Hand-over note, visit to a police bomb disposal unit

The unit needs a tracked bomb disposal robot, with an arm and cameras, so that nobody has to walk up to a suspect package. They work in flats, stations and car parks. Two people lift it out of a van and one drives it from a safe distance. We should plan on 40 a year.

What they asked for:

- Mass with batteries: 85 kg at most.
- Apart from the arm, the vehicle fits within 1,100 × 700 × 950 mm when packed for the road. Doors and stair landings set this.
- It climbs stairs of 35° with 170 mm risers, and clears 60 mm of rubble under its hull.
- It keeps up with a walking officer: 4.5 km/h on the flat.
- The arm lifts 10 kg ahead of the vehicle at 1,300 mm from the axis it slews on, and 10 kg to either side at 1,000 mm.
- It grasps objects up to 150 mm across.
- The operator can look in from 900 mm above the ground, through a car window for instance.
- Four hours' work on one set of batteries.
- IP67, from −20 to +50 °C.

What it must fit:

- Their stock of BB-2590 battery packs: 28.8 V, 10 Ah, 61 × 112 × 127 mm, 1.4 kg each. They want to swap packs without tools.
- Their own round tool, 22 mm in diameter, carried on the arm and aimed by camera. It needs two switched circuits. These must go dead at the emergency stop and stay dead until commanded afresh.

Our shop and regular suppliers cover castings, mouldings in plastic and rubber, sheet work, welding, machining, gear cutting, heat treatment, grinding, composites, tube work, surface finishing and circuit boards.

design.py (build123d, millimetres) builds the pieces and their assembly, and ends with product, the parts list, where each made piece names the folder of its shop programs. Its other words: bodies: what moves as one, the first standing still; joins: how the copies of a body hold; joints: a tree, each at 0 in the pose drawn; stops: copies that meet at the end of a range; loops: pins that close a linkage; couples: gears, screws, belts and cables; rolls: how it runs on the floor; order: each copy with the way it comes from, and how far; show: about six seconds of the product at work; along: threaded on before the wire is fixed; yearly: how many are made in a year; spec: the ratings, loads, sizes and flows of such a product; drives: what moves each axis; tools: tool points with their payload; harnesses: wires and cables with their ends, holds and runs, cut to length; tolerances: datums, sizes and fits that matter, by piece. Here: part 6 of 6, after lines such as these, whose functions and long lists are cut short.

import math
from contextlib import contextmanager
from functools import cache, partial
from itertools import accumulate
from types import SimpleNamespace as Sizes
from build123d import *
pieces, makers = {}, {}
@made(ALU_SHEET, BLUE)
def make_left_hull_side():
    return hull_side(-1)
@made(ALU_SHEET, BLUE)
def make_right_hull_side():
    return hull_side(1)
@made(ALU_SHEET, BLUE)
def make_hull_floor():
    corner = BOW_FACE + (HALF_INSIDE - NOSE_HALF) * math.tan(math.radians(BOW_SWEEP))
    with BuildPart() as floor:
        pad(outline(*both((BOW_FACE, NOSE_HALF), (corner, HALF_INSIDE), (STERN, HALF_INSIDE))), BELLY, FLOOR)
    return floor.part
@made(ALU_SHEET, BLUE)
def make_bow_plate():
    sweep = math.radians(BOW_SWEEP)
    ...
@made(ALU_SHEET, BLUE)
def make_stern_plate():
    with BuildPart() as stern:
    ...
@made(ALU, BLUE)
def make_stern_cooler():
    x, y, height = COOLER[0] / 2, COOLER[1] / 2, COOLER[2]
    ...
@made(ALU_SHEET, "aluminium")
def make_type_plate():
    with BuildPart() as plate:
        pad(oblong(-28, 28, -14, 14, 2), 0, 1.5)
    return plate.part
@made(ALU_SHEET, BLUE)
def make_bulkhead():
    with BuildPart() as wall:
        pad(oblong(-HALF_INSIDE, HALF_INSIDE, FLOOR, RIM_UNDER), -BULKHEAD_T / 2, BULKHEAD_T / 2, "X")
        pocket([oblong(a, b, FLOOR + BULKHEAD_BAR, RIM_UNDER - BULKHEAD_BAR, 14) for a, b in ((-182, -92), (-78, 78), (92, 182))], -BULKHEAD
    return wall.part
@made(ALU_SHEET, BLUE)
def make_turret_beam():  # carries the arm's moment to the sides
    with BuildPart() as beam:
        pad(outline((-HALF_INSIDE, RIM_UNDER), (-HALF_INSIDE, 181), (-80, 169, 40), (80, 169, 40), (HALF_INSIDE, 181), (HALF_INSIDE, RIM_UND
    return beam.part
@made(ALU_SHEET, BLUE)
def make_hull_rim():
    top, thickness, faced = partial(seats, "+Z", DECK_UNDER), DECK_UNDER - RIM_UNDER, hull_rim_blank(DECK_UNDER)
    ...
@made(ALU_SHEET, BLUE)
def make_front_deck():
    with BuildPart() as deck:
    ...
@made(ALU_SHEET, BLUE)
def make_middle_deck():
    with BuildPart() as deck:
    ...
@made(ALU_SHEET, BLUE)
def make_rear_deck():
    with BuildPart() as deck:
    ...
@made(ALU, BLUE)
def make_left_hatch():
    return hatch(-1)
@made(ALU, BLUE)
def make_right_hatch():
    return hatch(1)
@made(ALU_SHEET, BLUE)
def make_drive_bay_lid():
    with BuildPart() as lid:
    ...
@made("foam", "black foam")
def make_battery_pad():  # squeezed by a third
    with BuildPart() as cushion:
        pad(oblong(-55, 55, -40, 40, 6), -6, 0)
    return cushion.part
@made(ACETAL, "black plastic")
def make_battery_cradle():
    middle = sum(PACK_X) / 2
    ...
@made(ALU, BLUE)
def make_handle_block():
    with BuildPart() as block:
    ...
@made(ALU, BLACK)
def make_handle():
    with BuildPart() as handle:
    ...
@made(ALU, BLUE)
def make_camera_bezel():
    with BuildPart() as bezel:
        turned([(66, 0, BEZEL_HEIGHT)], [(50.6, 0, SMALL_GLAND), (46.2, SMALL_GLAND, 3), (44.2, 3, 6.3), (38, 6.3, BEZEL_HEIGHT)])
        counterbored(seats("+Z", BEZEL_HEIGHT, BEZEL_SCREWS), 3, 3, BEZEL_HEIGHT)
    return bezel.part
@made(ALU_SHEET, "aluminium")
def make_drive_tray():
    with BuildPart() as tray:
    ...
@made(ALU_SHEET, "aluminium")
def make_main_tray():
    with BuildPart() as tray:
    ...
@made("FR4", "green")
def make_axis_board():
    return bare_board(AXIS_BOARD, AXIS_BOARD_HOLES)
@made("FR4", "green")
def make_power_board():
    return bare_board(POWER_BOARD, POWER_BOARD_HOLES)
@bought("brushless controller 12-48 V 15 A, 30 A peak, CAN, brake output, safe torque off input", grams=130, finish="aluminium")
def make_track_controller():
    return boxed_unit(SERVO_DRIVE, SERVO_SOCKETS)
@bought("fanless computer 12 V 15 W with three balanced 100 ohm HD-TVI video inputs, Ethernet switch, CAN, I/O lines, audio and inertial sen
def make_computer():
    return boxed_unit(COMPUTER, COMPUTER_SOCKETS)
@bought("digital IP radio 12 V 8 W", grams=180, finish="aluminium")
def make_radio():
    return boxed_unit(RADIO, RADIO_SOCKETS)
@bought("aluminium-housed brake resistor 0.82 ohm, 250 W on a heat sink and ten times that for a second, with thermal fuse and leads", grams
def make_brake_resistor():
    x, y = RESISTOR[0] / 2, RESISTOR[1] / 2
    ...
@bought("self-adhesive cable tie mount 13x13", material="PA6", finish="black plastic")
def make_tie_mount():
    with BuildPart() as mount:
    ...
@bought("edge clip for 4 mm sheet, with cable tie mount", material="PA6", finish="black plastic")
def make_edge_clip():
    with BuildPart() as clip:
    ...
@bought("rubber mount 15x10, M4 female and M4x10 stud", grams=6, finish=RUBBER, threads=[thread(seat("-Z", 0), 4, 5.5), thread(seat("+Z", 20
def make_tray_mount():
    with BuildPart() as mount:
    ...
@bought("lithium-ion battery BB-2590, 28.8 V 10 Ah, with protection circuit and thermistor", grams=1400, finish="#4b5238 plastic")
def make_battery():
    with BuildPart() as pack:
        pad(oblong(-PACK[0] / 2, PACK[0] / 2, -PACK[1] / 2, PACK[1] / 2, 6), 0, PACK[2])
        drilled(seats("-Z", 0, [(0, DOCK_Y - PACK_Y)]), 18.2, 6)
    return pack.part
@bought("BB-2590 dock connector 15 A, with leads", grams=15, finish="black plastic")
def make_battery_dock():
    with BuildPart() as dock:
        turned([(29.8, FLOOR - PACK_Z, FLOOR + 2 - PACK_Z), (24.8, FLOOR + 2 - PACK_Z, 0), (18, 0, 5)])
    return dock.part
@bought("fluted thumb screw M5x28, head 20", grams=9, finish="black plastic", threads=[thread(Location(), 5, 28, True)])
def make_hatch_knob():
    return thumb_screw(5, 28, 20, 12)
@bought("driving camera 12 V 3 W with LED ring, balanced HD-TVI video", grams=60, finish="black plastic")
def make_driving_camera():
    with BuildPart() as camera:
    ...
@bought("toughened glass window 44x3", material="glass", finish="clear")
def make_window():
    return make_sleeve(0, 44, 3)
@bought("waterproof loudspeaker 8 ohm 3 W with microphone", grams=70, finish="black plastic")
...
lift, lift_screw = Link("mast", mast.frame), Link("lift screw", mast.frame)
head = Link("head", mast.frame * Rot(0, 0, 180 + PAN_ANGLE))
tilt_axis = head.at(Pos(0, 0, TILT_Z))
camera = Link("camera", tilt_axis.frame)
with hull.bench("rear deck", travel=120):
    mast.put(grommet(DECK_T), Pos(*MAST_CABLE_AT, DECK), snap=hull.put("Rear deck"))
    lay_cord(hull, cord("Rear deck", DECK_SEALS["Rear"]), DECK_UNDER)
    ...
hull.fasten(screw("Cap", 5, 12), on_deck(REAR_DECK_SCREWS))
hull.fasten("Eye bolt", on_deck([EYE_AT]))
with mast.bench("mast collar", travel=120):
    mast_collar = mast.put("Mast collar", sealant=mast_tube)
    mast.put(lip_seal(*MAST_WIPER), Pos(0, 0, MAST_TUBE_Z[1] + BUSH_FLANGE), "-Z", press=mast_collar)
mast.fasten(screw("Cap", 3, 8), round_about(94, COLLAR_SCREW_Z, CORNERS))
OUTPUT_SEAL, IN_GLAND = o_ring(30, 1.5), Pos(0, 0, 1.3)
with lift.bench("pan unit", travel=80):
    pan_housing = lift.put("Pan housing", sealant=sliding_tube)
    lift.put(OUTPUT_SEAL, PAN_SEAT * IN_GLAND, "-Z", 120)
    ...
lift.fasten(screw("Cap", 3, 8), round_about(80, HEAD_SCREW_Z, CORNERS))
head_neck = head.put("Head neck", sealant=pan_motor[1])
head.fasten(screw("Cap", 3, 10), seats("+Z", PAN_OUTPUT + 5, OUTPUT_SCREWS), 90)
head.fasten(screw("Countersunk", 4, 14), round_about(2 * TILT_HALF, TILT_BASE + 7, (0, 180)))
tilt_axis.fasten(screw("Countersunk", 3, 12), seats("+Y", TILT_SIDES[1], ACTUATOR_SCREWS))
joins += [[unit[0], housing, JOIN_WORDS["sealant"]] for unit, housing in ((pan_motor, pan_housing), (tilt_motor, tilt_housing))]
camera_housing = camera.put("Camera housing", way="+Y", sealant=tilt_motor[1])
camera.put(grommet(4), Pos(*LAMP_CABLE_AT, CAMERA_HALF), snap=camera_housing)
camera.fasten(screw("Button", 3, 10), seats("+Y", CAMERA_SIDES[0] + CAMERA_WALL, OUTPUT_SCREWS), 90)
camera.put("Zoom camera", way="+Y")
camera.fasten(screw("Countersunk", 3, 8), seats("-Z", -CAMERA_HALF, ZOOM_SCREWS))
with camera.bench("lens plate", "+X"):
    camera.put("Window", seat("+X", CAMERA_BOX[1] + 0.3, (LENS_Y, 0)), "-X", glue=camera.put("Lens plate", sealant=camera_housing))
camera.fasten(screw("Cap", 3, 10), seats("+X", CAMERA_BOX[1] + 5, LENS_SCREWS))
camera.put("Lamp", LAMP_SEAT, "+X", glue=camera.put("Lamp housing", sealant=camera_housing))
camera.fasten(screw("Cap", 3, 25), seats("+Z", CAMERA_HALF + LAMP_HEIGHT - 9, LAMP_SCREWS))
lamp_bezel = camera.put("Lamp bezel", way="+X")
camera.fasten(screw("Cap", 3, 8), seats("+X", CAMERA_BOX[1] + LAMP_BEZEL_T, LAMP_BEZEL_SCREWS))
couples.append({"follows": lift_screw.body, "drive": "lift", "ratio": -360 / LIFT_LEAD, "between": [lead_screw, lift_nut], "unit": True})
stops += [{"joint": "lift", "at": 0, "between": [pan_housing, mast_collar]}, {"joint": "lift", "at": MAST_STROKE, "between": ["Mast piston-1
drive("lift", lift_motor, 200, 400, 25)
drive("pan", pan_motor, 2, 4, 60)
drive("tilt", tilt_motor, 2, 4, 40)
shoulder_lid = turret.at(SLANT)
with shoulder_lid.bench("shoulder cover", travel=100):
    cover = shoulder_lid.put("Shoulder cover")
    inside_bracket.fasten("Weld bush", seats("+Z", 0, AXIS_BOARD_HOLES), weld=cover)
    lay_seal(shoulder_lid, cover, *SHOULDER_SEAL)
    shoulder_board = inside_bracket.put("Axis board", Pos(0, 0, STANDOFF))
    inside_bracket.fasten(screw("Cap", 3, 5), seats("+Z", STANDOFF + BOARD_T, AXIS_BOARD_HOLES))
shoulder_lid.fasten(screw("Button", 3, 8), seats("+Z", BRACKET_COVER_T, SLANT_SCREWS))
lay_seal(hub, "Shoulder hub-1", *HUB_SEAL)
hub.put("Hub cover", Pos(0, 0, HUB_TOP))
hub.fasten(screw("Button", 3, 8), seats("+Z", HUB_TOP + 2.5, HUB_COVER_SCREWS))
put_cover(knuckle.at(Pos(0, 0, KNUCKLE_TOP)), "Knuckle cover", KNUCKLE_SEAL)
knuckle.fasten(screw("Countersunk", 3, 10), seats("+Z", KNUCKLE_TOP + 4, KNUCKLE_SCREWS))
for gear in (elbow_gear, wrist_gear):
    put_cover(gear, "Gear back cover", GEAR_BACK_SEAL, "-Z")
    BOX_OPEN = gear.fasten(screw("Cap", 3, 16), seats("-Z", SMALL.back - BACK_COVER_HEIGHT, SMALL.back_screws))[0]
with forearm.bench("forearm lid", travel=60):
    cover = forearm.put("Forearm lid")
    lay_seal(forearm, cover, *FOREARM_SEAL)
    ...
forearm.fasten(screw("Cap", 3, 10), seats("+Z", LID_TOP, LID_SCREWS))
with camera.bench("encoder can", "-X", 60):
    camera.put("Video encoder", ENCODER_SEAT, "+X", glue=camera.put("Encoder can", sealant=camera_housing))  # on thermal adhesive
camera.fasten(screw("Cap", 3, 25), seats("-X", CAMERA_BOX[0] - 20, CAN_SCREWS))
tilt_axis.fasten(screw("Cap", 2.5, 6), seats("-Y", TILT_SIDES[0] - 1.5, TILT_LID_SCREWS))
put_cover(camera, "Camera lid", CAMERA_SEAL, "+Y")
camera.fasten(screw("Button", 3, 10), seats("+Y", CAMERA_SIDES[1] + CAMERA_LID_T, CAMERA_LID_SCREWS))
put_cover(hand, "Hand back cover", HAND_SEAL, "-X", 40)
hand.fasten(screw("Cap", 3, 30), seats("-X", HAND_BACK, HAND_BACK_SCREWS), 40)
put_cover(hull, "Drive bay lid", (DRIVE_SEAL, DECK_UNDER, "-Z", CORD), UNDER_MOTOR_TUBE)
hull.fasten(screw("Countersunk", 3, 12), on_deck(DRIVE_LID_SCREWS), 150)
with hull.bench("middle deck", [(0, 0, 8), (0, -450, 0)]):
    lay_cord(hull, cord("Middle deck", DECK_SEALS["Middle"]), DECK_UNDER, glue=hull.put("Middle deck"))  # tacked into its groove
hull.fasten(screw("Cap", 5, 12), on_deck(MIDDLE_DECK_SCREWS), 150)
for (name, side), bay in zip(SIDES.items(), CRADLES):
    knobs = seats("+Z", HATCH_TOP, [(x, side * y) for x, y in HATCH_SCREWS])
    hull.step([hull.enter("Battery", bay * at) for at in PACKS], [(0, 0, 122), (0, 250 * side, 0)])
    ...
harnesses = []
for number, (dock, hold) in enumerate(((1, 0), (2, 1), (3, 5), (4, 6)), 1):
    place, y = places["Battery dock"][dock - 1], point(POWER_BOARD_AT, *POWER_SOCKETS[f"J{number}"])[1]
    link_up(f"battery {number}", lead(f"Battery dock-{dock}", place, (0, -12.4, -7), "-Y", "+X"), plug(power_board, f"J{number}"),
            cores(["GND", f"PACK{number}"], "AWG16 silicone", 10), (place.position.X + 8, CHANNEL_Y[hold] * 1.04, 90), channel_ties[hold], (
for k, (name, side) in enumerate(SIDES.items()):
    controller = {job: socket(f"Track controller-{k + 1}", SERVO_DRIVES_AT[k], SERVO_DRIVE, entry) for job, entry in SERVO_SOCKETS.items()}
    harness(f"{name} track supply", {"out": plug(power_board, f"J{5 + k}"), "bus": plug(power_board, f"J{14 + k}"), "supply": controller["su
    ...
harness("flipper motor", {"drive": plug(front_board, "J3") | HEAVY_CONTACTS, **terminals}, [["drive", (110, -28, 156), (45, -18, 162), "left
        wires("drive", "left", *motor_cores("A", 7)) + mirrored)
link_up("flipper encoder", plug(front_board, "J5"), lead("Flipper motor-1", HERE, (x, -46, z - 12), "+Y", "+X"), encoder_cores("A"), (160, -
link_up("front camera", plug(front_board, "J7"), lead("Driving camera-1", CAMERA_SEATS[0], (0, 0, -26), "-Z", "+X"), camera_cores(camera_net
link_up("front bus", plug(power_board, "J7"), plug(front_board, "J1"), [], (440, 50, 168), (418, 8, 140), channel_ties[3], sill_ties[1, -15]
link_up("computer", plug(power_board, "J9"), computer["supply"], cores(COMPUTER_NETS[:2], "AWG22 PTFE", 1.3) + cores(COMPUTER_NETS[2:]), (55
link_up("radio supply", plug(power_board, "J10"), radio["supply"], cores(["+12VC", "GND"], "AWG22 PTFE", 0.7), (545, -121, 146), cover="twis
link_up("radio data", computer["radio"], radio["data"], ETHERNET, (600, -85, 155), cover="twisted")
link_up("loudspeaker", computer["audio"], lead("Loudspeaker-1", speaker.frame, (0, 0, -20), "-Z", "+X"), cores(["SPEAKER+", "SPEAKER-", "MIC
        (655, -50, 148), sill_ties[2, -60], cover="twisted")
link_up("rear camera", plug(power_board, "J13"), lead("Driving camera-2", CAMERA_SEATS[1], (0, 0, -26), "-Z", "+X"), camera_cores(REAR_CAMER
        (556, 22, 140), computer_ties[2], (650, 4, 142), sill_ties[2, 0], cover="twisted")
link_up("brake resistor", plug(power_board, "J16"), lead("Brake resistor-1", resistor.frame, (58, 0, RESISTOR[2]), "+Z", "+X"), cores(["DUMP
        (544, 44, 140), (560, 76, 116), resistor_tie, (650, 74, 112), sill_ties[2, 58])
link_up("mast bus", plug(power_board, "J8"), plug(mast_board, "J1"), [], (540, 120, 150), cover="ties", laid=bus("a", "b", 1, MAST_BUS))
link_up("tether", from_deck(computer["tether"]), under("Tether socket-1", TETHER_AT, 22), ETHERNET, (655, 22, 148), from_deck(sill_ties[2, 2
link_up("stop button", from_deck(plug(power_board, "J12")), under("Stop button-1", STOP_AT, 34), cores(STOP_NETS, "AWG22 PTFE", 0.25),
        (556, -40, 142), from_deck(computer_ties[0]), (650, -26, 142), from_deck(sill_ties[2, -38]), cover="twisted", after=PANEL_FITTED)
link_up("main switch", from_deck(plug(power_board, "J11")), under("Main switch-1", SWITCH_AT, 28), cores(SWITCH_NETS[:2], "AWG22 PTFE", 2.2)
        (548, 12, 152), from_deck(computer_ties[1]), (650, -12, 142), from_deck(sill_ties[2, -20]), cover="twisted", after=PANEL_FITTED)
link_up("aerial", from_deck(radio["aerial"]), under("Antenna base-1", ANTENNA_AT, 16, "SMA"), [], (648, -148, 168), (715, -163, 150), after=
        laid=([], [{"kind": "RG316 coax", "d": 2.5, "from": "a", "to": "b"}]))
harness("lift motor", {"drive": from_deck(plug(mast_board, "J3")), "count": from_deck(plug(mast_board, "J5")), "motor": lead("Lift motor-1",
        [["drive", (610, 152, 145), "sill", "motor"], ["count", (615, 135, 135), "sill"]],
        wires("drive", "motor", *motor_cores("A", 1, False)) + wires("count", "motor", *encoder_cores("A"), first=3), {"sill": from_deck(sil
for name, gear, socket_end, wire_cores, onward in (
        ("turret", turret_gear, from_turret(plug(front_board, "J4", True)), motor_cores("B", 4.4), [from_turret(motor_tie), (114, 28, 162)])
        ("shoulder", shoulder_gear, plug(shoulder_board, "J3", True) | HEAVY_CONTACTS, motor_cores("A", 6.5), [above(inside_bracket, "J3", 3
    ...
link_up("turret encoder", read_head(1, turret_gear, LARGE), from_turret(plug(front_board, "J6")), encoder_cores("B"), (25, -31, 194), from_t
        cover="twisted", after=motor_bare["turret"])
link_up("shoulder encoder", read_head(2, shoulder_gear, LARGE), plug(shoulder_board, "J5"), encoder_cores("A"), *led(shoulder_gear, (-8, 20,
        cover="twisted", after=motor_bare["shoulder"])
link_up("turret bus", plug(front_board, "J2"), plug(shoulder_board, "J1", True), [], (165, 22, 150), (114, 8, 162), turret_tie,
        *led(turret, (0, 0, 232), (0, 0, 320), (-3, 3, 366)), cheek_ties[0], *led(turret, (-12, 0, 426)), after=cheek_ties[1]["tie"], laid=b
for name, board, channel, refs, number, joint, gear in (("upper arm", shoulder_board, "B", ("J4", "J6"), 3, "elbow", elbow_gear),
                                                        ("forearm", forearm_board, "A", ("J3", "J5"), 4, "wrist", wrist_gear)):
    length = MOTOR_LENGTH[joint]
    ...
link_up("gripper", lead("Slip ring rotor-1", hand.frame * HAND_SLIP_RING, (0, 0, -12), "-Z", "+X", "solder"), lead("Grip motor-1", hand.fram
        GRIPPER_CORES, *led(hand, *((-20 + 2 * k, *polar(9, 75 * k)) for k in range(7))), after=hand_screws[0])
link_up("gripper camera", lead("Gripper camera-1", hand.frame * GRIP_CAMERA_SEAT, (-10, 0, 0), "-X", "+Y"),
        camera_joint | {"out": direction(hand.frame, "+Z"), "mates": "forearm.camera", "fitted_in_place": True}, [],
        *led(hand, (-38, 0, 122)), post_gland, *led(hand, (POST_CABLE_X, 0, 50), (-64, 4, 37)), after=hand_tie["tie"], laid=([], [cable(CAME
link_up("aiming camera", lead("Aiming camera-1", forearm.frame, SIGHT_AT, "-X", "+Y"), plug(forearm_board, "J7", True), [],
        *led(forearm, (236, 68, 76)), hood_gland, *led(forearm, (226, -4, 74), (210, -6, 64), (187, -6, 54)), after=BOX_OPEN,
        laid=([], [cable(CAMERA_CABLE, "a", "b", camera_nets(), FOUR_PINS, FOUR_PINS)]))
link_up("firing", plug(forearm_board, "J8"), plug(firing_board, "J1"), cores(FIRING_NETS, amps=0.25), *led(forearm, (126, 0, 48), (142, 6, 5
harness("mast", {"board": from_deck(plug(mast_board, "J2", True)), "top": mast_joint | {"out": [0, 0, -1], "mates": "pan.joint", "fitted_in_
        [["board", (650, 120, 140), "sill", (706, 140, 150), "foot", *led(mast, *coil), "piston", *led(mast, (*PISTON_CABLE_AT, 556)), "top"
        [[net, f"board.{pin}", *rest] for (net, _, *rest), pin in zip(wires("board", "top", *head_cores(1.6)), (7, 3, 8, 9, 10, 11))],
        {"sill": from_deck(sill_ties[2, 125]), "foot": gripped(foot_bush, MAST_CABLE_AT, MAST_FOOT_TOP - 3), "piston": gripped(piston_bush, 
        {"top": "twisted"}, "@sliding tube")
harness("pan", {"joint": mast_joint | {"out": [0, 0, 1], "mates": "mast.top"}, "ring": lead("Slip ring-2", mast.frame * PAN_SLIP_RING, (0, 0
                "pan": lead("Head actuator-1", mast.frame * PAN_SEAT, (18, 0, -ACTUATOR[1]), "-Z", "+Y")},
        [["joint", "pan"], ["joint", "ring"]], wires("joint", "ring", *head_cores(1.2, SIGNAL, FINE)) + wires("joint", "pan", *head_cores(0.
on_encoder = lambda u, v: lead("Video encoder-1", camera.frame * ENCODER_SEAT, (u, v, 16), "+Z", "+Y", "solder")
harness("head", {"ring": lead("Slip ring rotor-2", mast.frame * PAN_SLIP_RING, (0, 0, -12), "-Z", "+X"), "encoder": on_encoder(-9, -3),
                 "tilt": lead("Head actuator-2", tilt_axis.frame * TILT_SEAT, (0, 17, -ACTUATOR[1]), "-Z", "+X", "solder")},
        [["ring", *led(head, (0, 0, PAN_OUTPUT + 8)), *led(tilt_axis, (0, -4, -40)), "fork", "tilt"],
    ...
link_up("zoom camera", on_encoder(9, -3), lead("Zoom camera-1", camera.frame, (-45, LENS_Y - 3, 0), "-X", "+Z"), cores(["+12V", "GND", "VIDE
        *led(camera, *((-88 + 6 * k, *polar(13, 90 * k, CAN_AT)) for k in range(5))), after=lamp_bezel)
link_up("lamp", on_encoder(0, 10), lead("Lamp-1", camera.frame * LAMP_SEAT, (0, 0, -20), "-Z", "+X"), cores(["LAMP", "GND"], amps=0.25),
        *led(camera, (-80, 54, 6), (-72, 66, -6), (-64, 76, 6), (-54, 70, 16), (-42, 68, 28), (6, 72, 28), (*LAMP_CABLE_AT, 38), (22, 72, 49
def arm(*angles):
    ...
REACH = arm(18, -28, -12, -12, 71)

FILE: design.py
def copies(piece):
    return [place * makers[piece]() for place in places[piece]]


if __name__ == "__main__":
    assembly = Compound(children=[
        *copies("Hull floor"),  # Hull floor
        *copies("Weld stud M4x6"),  # Weld stud M4x6
        *copies("Weld stud M4x10"),  # Weld stud M4x10
        *copies("Left hull side"),  # Left hull side
        *copies("Right hull side"),  # Right hull side
        *copies("Bow plate"),  # Bow plate
        *copies("Stern plate"),  # Stern plate
        *copies("Bulkhead"),  # Bulkhead
        *copies("Turret beam"),  # Turret beam
        *copies("Hull rim"),  # Hull rim
        *copies("Driving camera"),  # Driving camera
        *copies("O-ring 47x1.5"),  # O-ring 47x1.5
        *copies("Camera bezel"),  # Camera bezel
        *copies("Window"),  # Window
        *copies("Cap screw M3x10"),  # Cap screw M3x10
        *copies("Loudspeaker"),  # Loudspeaker
        *copies("Button screw M3x10"),  # Button screw M3x10
        *copies("Stern cooler"),  # Stern cooler
        *copies("Button screw M3x6"),  # Button screw M3x6
        *copies("Type plate"),  # Type plate
        *copies("Button screw M8x10"),  # Button screw M8x10
        *copies("Brake resistor"),  # Brake resistor
        *copies("Cap screw M4x14"),  # Cap screw M4x14
        *copies("Lock nut M4"),  # Lock nut M4
        *copies("Flipper motor"),  # Flipper motor
        *copies("Flipper motor shaft"),  # Flipper motor shaft
        *copies("Track motor"),  # Track motor
        *copies("Track motor shaft"),  # Track motor shaft
        *copies("Flipper shaft"),  # Flipper shaft
        *copies("Countersunk screw M5x20"),  # Countersunk screw M5x20
        *copies("Lip seal 33x45x7"),  # Lip seal 33x45x7
        *copies("Peel shim 30x35"),  # Peel shim 30x35
        *copies("Final drive case"),  # Final drive case
        *copies("Pinion bush"),  # Pinion bush
        *copies("Dowel 4x12"),  # Dowel 4x12
        *copies("Cap screw M6x14"),  # Cap screw M6x14
        *copies("Bearing 16006 outer ring"),  # Bearing 16006 outer ring
        *copies("Bearing 16006 inner ring"),  # Bearing 16006 inner ring
        *copies("Shim 30x35x1"),  # Shim 30x35x1
        *copies("Key 8x14"),  # Key 8x14
        *copies("Flipper gear"),  # Flipper gear
        *copies("Final pinion"),  # Final pinion
        *copies("Wheel hub"),  # Wheel hub
        *copies("Bearing 6806 outer ring"),  # Bearing 6806 outer ring
        *copies("Bearing 6806 inner ring"),  # Bearing 6806 inner ring
        *copies("Hub spacer"),  # Hub spacer
        *copies("Lip seal 35x42x4"),  # Lip seal 35x42x4
        *copies("O-ring 30x1.5"),  # O-ring 30x1.5
        *copies("Seal sleeve"),  # Seal sleeve
        *copies("Final drive cover"),  # Final drive cover
        *copies("Lip seal 65x75x5"),  # Lip seal 65x75x5
        *copies("Countersunk screw M6x55"),  # Countersunk screw M6x55
        *copies("Countersunk screw M4x16"),  # Countersunk screw M4x16
        *copies("Left track frame"),  # Left track frame
        *copies("Road roller"),  # Road roller
        *copies("Roller axle"),  # Roller axle
        *copies("Countersunk screw M8x20"),  # Countersunk screw M8x20
        *copies("Tension anchor"),  # Tension anchor
        *copies("Hexagon screw M12x90"),  # Hexagon screw M12x90
        *copies("Nut M12"),  # Nut M12
        *copies("Cap screw M6x40"),  # Cap screw M6x40
        *copies("Cap screw M8x18"),  # Cap screw M8x18
        *copies("Idler fork"),  # Idler fork
        *copies("Jack seat"),  # Jack seat
        *copies("Idler wheel"),  # Idler wheel
        *copies("Idler axle"),  # Idler axle
        *copies("Bearing 6002 outer ring"),  # Bearing 6002 outer ring
        *copies("Bearing 6002 inner ring"),  # Bearing 6002 inner ring
        *copies("Countersunk screw M8x16"),  # Countersunk screw M8x16
        *copies("Slide rail"),  # Slide rail
        *copies("Cap screw M6x20"),  # Cap screw M6x20
        *copies("Rear slide rail"),  # Rear slide rail
        *copies("Button screw M6x50"),  # Button screw M6x50
        *copies("Drive wheel"),  # Drive wheel
        *copies("Main track cord"),  # Main track cord
        *copies("Main track"),  # Main track
        *copies("Root wheel"),  # Root wheel
        *copies("Cap screw M5x25"),  # Cap screw M5x25
        *copies("Tip slide"),  # Tip slide
        *copies("Tip wheel"),  # Tip wheel
        *copies("Bearing 6901 outer ring"),  # Bearing 6901 outer ring
        *copies("Bearing 6901 inner ring"),  # Bearing 6901 inner ring
        *copies("Tip axle"),  # Tip axle
        *copies("Countersunk screw M6x20"),  # Countersunk screw M6x20
        *copies("Tip cap"),  # Tip cap
        *copies("Countersunk screw M3x10"),  # Countersunk screw M3x10
        *copies("Flipper beam"),  # Flipper beam
        *copies("Flipper rail"),  # Flipper rail
        *copies("Countersunk screw M3x12"),  # Countersunk screw M3x12
        *copies("Hexagon screw M6x16"),  # Hexagon screw M6x16
        *copies("Flipper plate"),  # Flipper plate
        *copies("Countersunk screw M8x25"),  # Countersunk screw M8x25
        *copies("Flipper knob"),  # Flipper knob
        *copies("Shaft cap"),  # Shaft cap
        *copies("Countersunk screw M6x16"),  # Countersunk screw M6x16
        *copies("Flipper track cord"),  # Flipper track cord
        *copies("Flipper track"),  # Flipper track
        *copies("Right track frame"),  # Right track frame
        *copies("Battery cradle"),  # Battery cradle
        *copies("Battery dock"),  # Battery dock
        *copies("Tray mount"),  # Tray mount
        *copies("Drive tray"),  # Drive tray
        *copies("Board spacer"),  # Board spacer
        *copies("Axis board"),  # Axis board
        *copies("Track controller"),  # Track controller
        *copies("Cap screw M3x6"),  # Cap screw M3x6
        *copies("Main tray"),  # Main tray
        *copies("Tie mount"),  # Tie mount
        *copies("Power board"),  # Power board
        *copies("Computer"),  # Computer
        *copies("Radio"),  # Radio
        *copies("Edge clip"),  # Edge clip
        *copies("Front deck"),  # Front deck
        *copies("O-ring 95x3"),  # O-ring 95x3
        *copies("Handle block"),  # Handle block
        *copies("Handle"),  # Handle
        *copies("Countersunk screw M5x12"),  # Countersunk screw M5x12
        *copies("Cap screw M5x12"),  # Cap screw M5x12
        *copies("Large worm case"),  # Large worm case
        *copies("Dowel 6x16"),  # Dowel 6x16
        *copies("Bearing 32007 outer ring"),  # Bearing 32007 outer ring
        *copies("Bearing 32007 inner ring"),  # Bearing 32007 inner ring
        *copies("Large bearing cap"),  # Large bearing cap
        *copies("O-ring 104x2"),  # O-ring 104x2
        *copies("Lip seal 42x55x7"),  # Lip seal 42x55x7
        *copies("Peel shim 54x62"),  # Peel shim 54x62
        *copies("Large output shaft"),  # Large output shaft
        *copies("Key 10x25"),  # Key 10x25
        *copies("Large worm wheel"),  # Large worm wheel
        *copies("Large shaft nut"),  # Large shaft nut
        *copies("Large magnet ring"),  # Large magnet ring
        *copies("Read head"),  # Read head
        *copies("Cap screw M2.5x10"),  # Cap screw M2.5x10
        *copies("Large worm"),  # Large worm
        *copies("Support ring 17x24x1.5"),  # Support ring 17x24x1.5
        *copies("Bearing 30203 outer ring"),  # Bearing 30203 outer ring
        *copies("Bearing 30203 inner ring"),  # Bearing 30203 inner ring
        *copies("Peel shim 35x40"),  # Peel shim 35x40
        *copies("Large worm cap"),  # Large worm cap
        *copies("Button screw M5x12"),  # Button screw M5x12
        *copies("Large motor mount"),  # Large motor mount
        *copies("Turret motor"),  # Turret motor
        *copies("Turret motor shaft"),  # Turret motor shaft
        *copies("Cap screw M4x25"),  # Cap screw M4x25
        *copies("Cap screw M5x16"),  # Cap screw M5x16
        *copies("Turret motor tube"),  # Turret motor tube
        *copies("Button screw M4x8"),  # Button screw M4x8
        *copies("Tube end cap"),  # Tube end cap
        *copies("O-ring 48x2"),  # O-ring 48x2
        *copies("Turret foot"),  # Turret foot
        *copies("Button screw M8x25"),  # Button screw M8x25
        *copies("Dowel 5x12"),  # Dowel 5x12
        *copies("Turret neck"),  # Turret neck
        *copies("Cap screw M6x30"),  # Cap screw M6x30
        *copies("Shoulder bracket"),  # Shoulder bracket
        *copies("Set screw M12x12"),  # Set screw M12x12
        *copies("Shoulder disc"),  # Shoulder disc
        *copies("Shoulder motor"),  # Shoulder motor
        *copies("Shoulder motor shaft"),  # Shoulder motor shaft
        *copies("Shoulder motor tube"),  # Shoulder motor tube
        *copies("Shoulder hub"),  # Shoulder hub
        *copies("Cap screw M6x16"),  # Cap screw M6x16
        *copies("Small worm case"),  # Small worm case
        *copies("Bearing 7906 outer ring"),  # Bearing 7906 outer ring
        *copies("Bearing 7906 inner ring"),  # Bearing 7906 inner ring
        *copies("Small bearing cap"),  # Small bearing cap
        *copies("O-ring 64x2"),  # O-ring 64x2
        *copies("Lip seal 35x45x5"),  # Lip seal 35x45x5
        *copies("Peel shim 42x47"),  # Peel shim 42x47
        *copies("Small output shaft"),  # Small output shaft
        *copies("Key 8x25"),  # Key 8x25
        *copies("Small worm wheel"),  # Small worm wheel
        *copies("Small shaft nut"),  # Small shaft nut
        *copies("Small magnet ring"),  # Small magnet ring
        *copies("Small worm"),  # Small worm
        *copies("Support ring 15x21x1.5"),  # Support ring 15x21x1.5
        *copies("Bearing 30202 outer ring"),  # Bearing 30202 outer ring
        *copies("Bearing 30202 inner ring"),  # Bearing 30202 inner ring
        *copies("Small worm cap"),  # Small worm cap
        *copies("Small motor mount"),  # Small motor mount
        *copies("Elbow motor"),  # Elbow motor
        *copies("Elbow motor shaft"),  # Elbow motor shaft
        *copies("Cap screw M5x60"),  # Cap screw M5x60
        *copies("Arm motor tube"),  # Arm motor tube
        *copies("Upper arm collar"),  # Upper arm collar
        *copies("Upper arm tube"),  # Upper arm tube
        *copies("Cap screw M4x10"),  # Cap screw M4x10
        *copies("Socket ring"),  # Socket ring
        *copies("O-ring 41x2"),  # O-ring 41x2
        *copies("Countersunk screw M6x60"),  # Countersunk screw M6x60
        *copies("Elbow knuckle"),  # Elbow knuckle
        *copies("Wrist motor"),  # Wrist motor
        *copies("Wrist motor shaft"),  # Wrist motor shaft
        *copies("Forearm collar"),  # Forearm collar
        *copies("Forearm tube"),  # Forearm tube
        *copies("Button screw M4x10"),  # Button screw M4x10
        *copies("Countersunk screw M4x10"),  # Countersunk screw M4x10
        *copies("Forearm box"),  # Forearm box
        *copies("Sleeve grommet"),  # Sleeve grommet
        *copies("Sight bracket"),  # Sight bracket
        *copies("Tool clamp"),  # Tool clamp
        *copies("Clamp knob"),  # Clamp knob
        *copies("Aiming camera"),  # Aiming camera
        *copies("Wrist drum"),  # Wrist drum
        *copies("Hand body"),  # Hand body
        *copies("Cap screw M6x25"),  # Cap screw M6x25
        *copies("Hand side plate"),  # Hand side plate
        *copies("Dowel 4x16"),  # Dowel 4x16
        *copies("Hand motor plate"),  # Hand motor plate
        *copies("Roll motor"),  # Roll motor
        *copies("Roll motor shaft"),  # Roll motor shaft
        *copies("Roll pinion"),  # Roll pinion
        *copies("Hand front cover"),  # Hand front cover
        *copies("Roll spindle"),  # Roll spindle
        *copies("Key 4x16"),  # Key 4x16
        *copies("Roll gear"),  # Roll gear
        *copies("Grip motor"),  # Grip motor
        *copies("Grip screw"),  # Grip screw
        *copies("Countersunk screw M3x20"),  # Countersunk screw M3x20
        *copies("Cap screw M4x35"),  # Cap screw M4x35
        *copies("Slip ring"),  # Slip ring
        *copies("Slip ring rotor"),  # Slip ring rotor
        *copies("Cap screw M3x8"),  # Cap screw M3x8
        *copies("Grip nut"),  # Grip nut
        *copies("Screw stop"),  # Screw stop
        *copies("Jaw"),  # Jaw
        *copies("Jaw pad"),  # Jaw pad
        *copies("Jaw pivot"),  # Jaw pivot
        *copies("Jaw link"),  # Jaw link
        *copies("Palm plate"),  # Palm plate
        *copies("Camera post"),  # Camera post
        *copies("Cap screw M4x20"),  # Cap screw M4x20
        *copies("Cable gland"),  # Cable gland
        *copies("Camera stay"),  # Camera stay
        *copies("Camera ring"),  # Camera ring
        *copies("Gripper camera"),  # Gripper camera
        *copies("Hand regulator"),  # Hand regulator
        *copies("Rear deck"),  # Rear deck
        *copies("Grommet 7x5"),  # Grommet 7x5
        *copies("Rear deck seal"),  # Rear deck seal
        *copies("Panel gasket 22"),  # Panel gasket 22
        *copies("Stop button"),  # Stop button
        *copies("Panel nut M22"),  # Panel nut M22
        *copies("Tether socket"),  # Tether socket
        *copies("Panel gasket 12"),  # Panel gasket 12
        *copies("Main switch"),  # Main switch
        *copies("Panel nut M12"),  # Panel nut M12
        *copies("Hull vent"),  # Hull vent
        *copies("Antenna base"),  # Antenna base
        *copies("Antenna whip"),  # Antenna whip
        *copies("Mast foot"),  # Mast foot
        *copies("Cable bush 2.5"),  # Cable bush 2.5
        *copies("Guard rod"),  # Guard rod
        *copies("O-ring 71x3"),  # O-ring 71x3
        *copies("Lift motor"),  # Lift motor
        *copies("Lift motor shaft"),  # Lift motor shaft
        *copies("Lift coupling"),  # Lift coupling
        *copies("Lift screw"),  # Lift screw
        *copies("Set screw M3x3"),  # Set screw M3x3
        *copies("Mast piston"),  # Mast piston
        *copies("Lift nut"),  # Lift nut
        *copies("Cap screw M4x16"),  # Cap screw M4x16
        *copies("Cable guide"),  # Cable guide
        *copies("Set screw M3x8"),  # Set screw M3x8
        *copies("Sliding tube"),  # Sliding tube
        *copies("Mast tube"),  # Mast tube
        *copies("Mast key"),  # Mast key
        *copies("Button screw M5x10"),  # Button screw M5x10
        *copies("Eye bolt"),  # Eye bolt
        *copies("Mast bush"),  # Mast bush
        *copies("Mast collar"),  # Mast collar
        *copies("Lip seal 70x78x5"),  # Lip seal 70x78x5
        *copies("Pan housing"),  # Pan housing
        *copies("Head actuator"),  # Head actuator
        *copies("Head actuator output"),  # Head actuator output
        *copies("Head neck"),  # Head neck
        *copies("Tilt housing"),  # Tilt housing
        *copies("Countersunk screw M4x14"),  # Countersunk screw M4x14
        *copies("Camera housing"),  # Camera housing
        *copies("Grommet 7x4"),  # Grommet 7x4
        *copies("Zoom camera"),  # Zoom camera
        *copies("Countersunk screw M3x8"),  # Countersunk screw M3x8
        *copies("Lens plate"),  # Lens plate
        *copies("Lamp housing"),  # Lamp housing
        *copies("Lamp"),  # Lamp
        *copies("Cap screw M3x25"),  # Cap screw M3x25
        *copies("Lamp bezel"),  # Lamp bezel
        *copies("Shoulder cover"),  # Shoulder cover
        *copies("Weld bush"),  # Weld bush
        *copies("Shoulder cover seal"),  # Shoulder cover seal
        *copies("Cap screw M3x5"),  # Cap screw M3x5
        *copies("Button screw M3x8"),  # Button screw M3x8
        *copies("Shoulder hub seal"),  # Shoulder hub seal
        *copies("Hub cover"),  # Hub cover
        *copies("Knuckle cover"),  # Knuckle cover
        *copies("Knuckle cover seal"),  # Knuckle cover seal
        *copies("Gear back cover"),  # Gear back cover
        *copies("Gear back cover seal"),  # Gear back cover seal
        *copies("Cap screw M3x16"),  # Cap screw M3x16
        *copies("Forearm lid"),  # Forearm lid
        *copies("Forearm lid seal"),  # Forearm lid seal
        *copies("Terminal post"),  # Terminal post
        *copies("Post spacer"),  # Post spacer
        *copies("Firing board"),  # Firing board
        *copies("Nut M4"),  # Nut M4
        *copies("Encoder can"),  # Encoder can
        *copies("Video encoder"),  # Video encoder
        *copies("Tilt lid"),  # Tilt lid
        *copies("Cap screw M2.5x6"),  # Cap screw M2.5x6
        *copies("Camera lid"),  # Camera lid
        *copies("Camera lid seal"),  # Camera lid seal
        *copies("Hand back cover"),  # Hand back cover
        *copies("Hand back cover seal"),  # Hand back cover seal
        *copies("Cap screw M3x30"),  # Cap screw M3x30
        *copies("Drive bay lid"),  # Drive bay lid
        *copies("Drive bay lid seal"),  # Drive bay lid seal
        *copies("Middle deck"),  # Middle deck
        *copies("Middle deck seal"),  # Middle deck seal
        *copies("Battery"),  # Battery
        *copies("Left hatch"),  # Left hatch
        *copies("Battery pad"),  # Battery pad
        *copies("Left hatch seal"),  # Left hatch seal
        *copies("O-ring 5x1.5"),  # O-ring 5x1.5
        *copies("Hatch knob"),  # Hatch knob
        *copies("Right hatch"),  # Right hatch
        *copies("Right hatch seal"),  # Right hatch seal
    ])

product = {
    "name": "Tracked bomb disposal robot",
    "yearly": 40,
    "pieces": pieces, "bodies": bodies, "joins": joins, "joints": joints, "couples": couples, "loops": loops, "stops": stops,
    "drives": drives, "order": order, "harnesses": harnesses,
    # The disc is screwed to its bracket, the four dowel holes are drilled and reamed through both, and the two stay a pair
    "tolerances": {"together": [["Shoulder disc", "Shoulder bracket"]]},
    "rolls": {"along": [-1, 0, 0], "wheels": [["left track", "Drive wheel-1"], ["right track", "Drive wheel-2"]]},  # it runs on the tracks round these wheels
    # Load chart, by outreach from the turret's axis; the centre of mass stays 25 inside the tipping edge on level ground:
    #   ahead, flippers laid forward   10 kg to the full 1470
    #   ahead, flippers stowed         10 kg to 600, 5 kg to 950, 3 kg to 1470
    #   to either side                 10 kg to 1100, 7 kg to 1470
    # By the joint and flipper encoders the computer stops turret, arm and flippers at the 10 kg limits, until the operator confirms a lighter load.
    "tools": [{"on": "Palm plate-1", "at": point(palm.frame, sum(PAD) / 2, 0), "payload_kg": 10}],
    "spec": {"grams": 85000, "volts": 28.8, "ip": 67, "run_hours": 4},
    "show": [
        {"move": {"roll": 300, "flippers": 192, "lift": 160, "pan": -25, "tilt": -15, "grip": NUT_STROKE, **arm(0, 5, 0, 0, 0)}, "seconds": 1.6},
        {"move": {"tilt": -25, "pan": 5, **REACH}, "seconds": 1.6},
        {"move": {"grip": 3, **REACH}, "seconds": 0.7},
        {"move": {"pan": -35, "tilt": 10, **arm(-35, 20, -10, -25, 71)}, "seconds": 1.8},
    ],
}
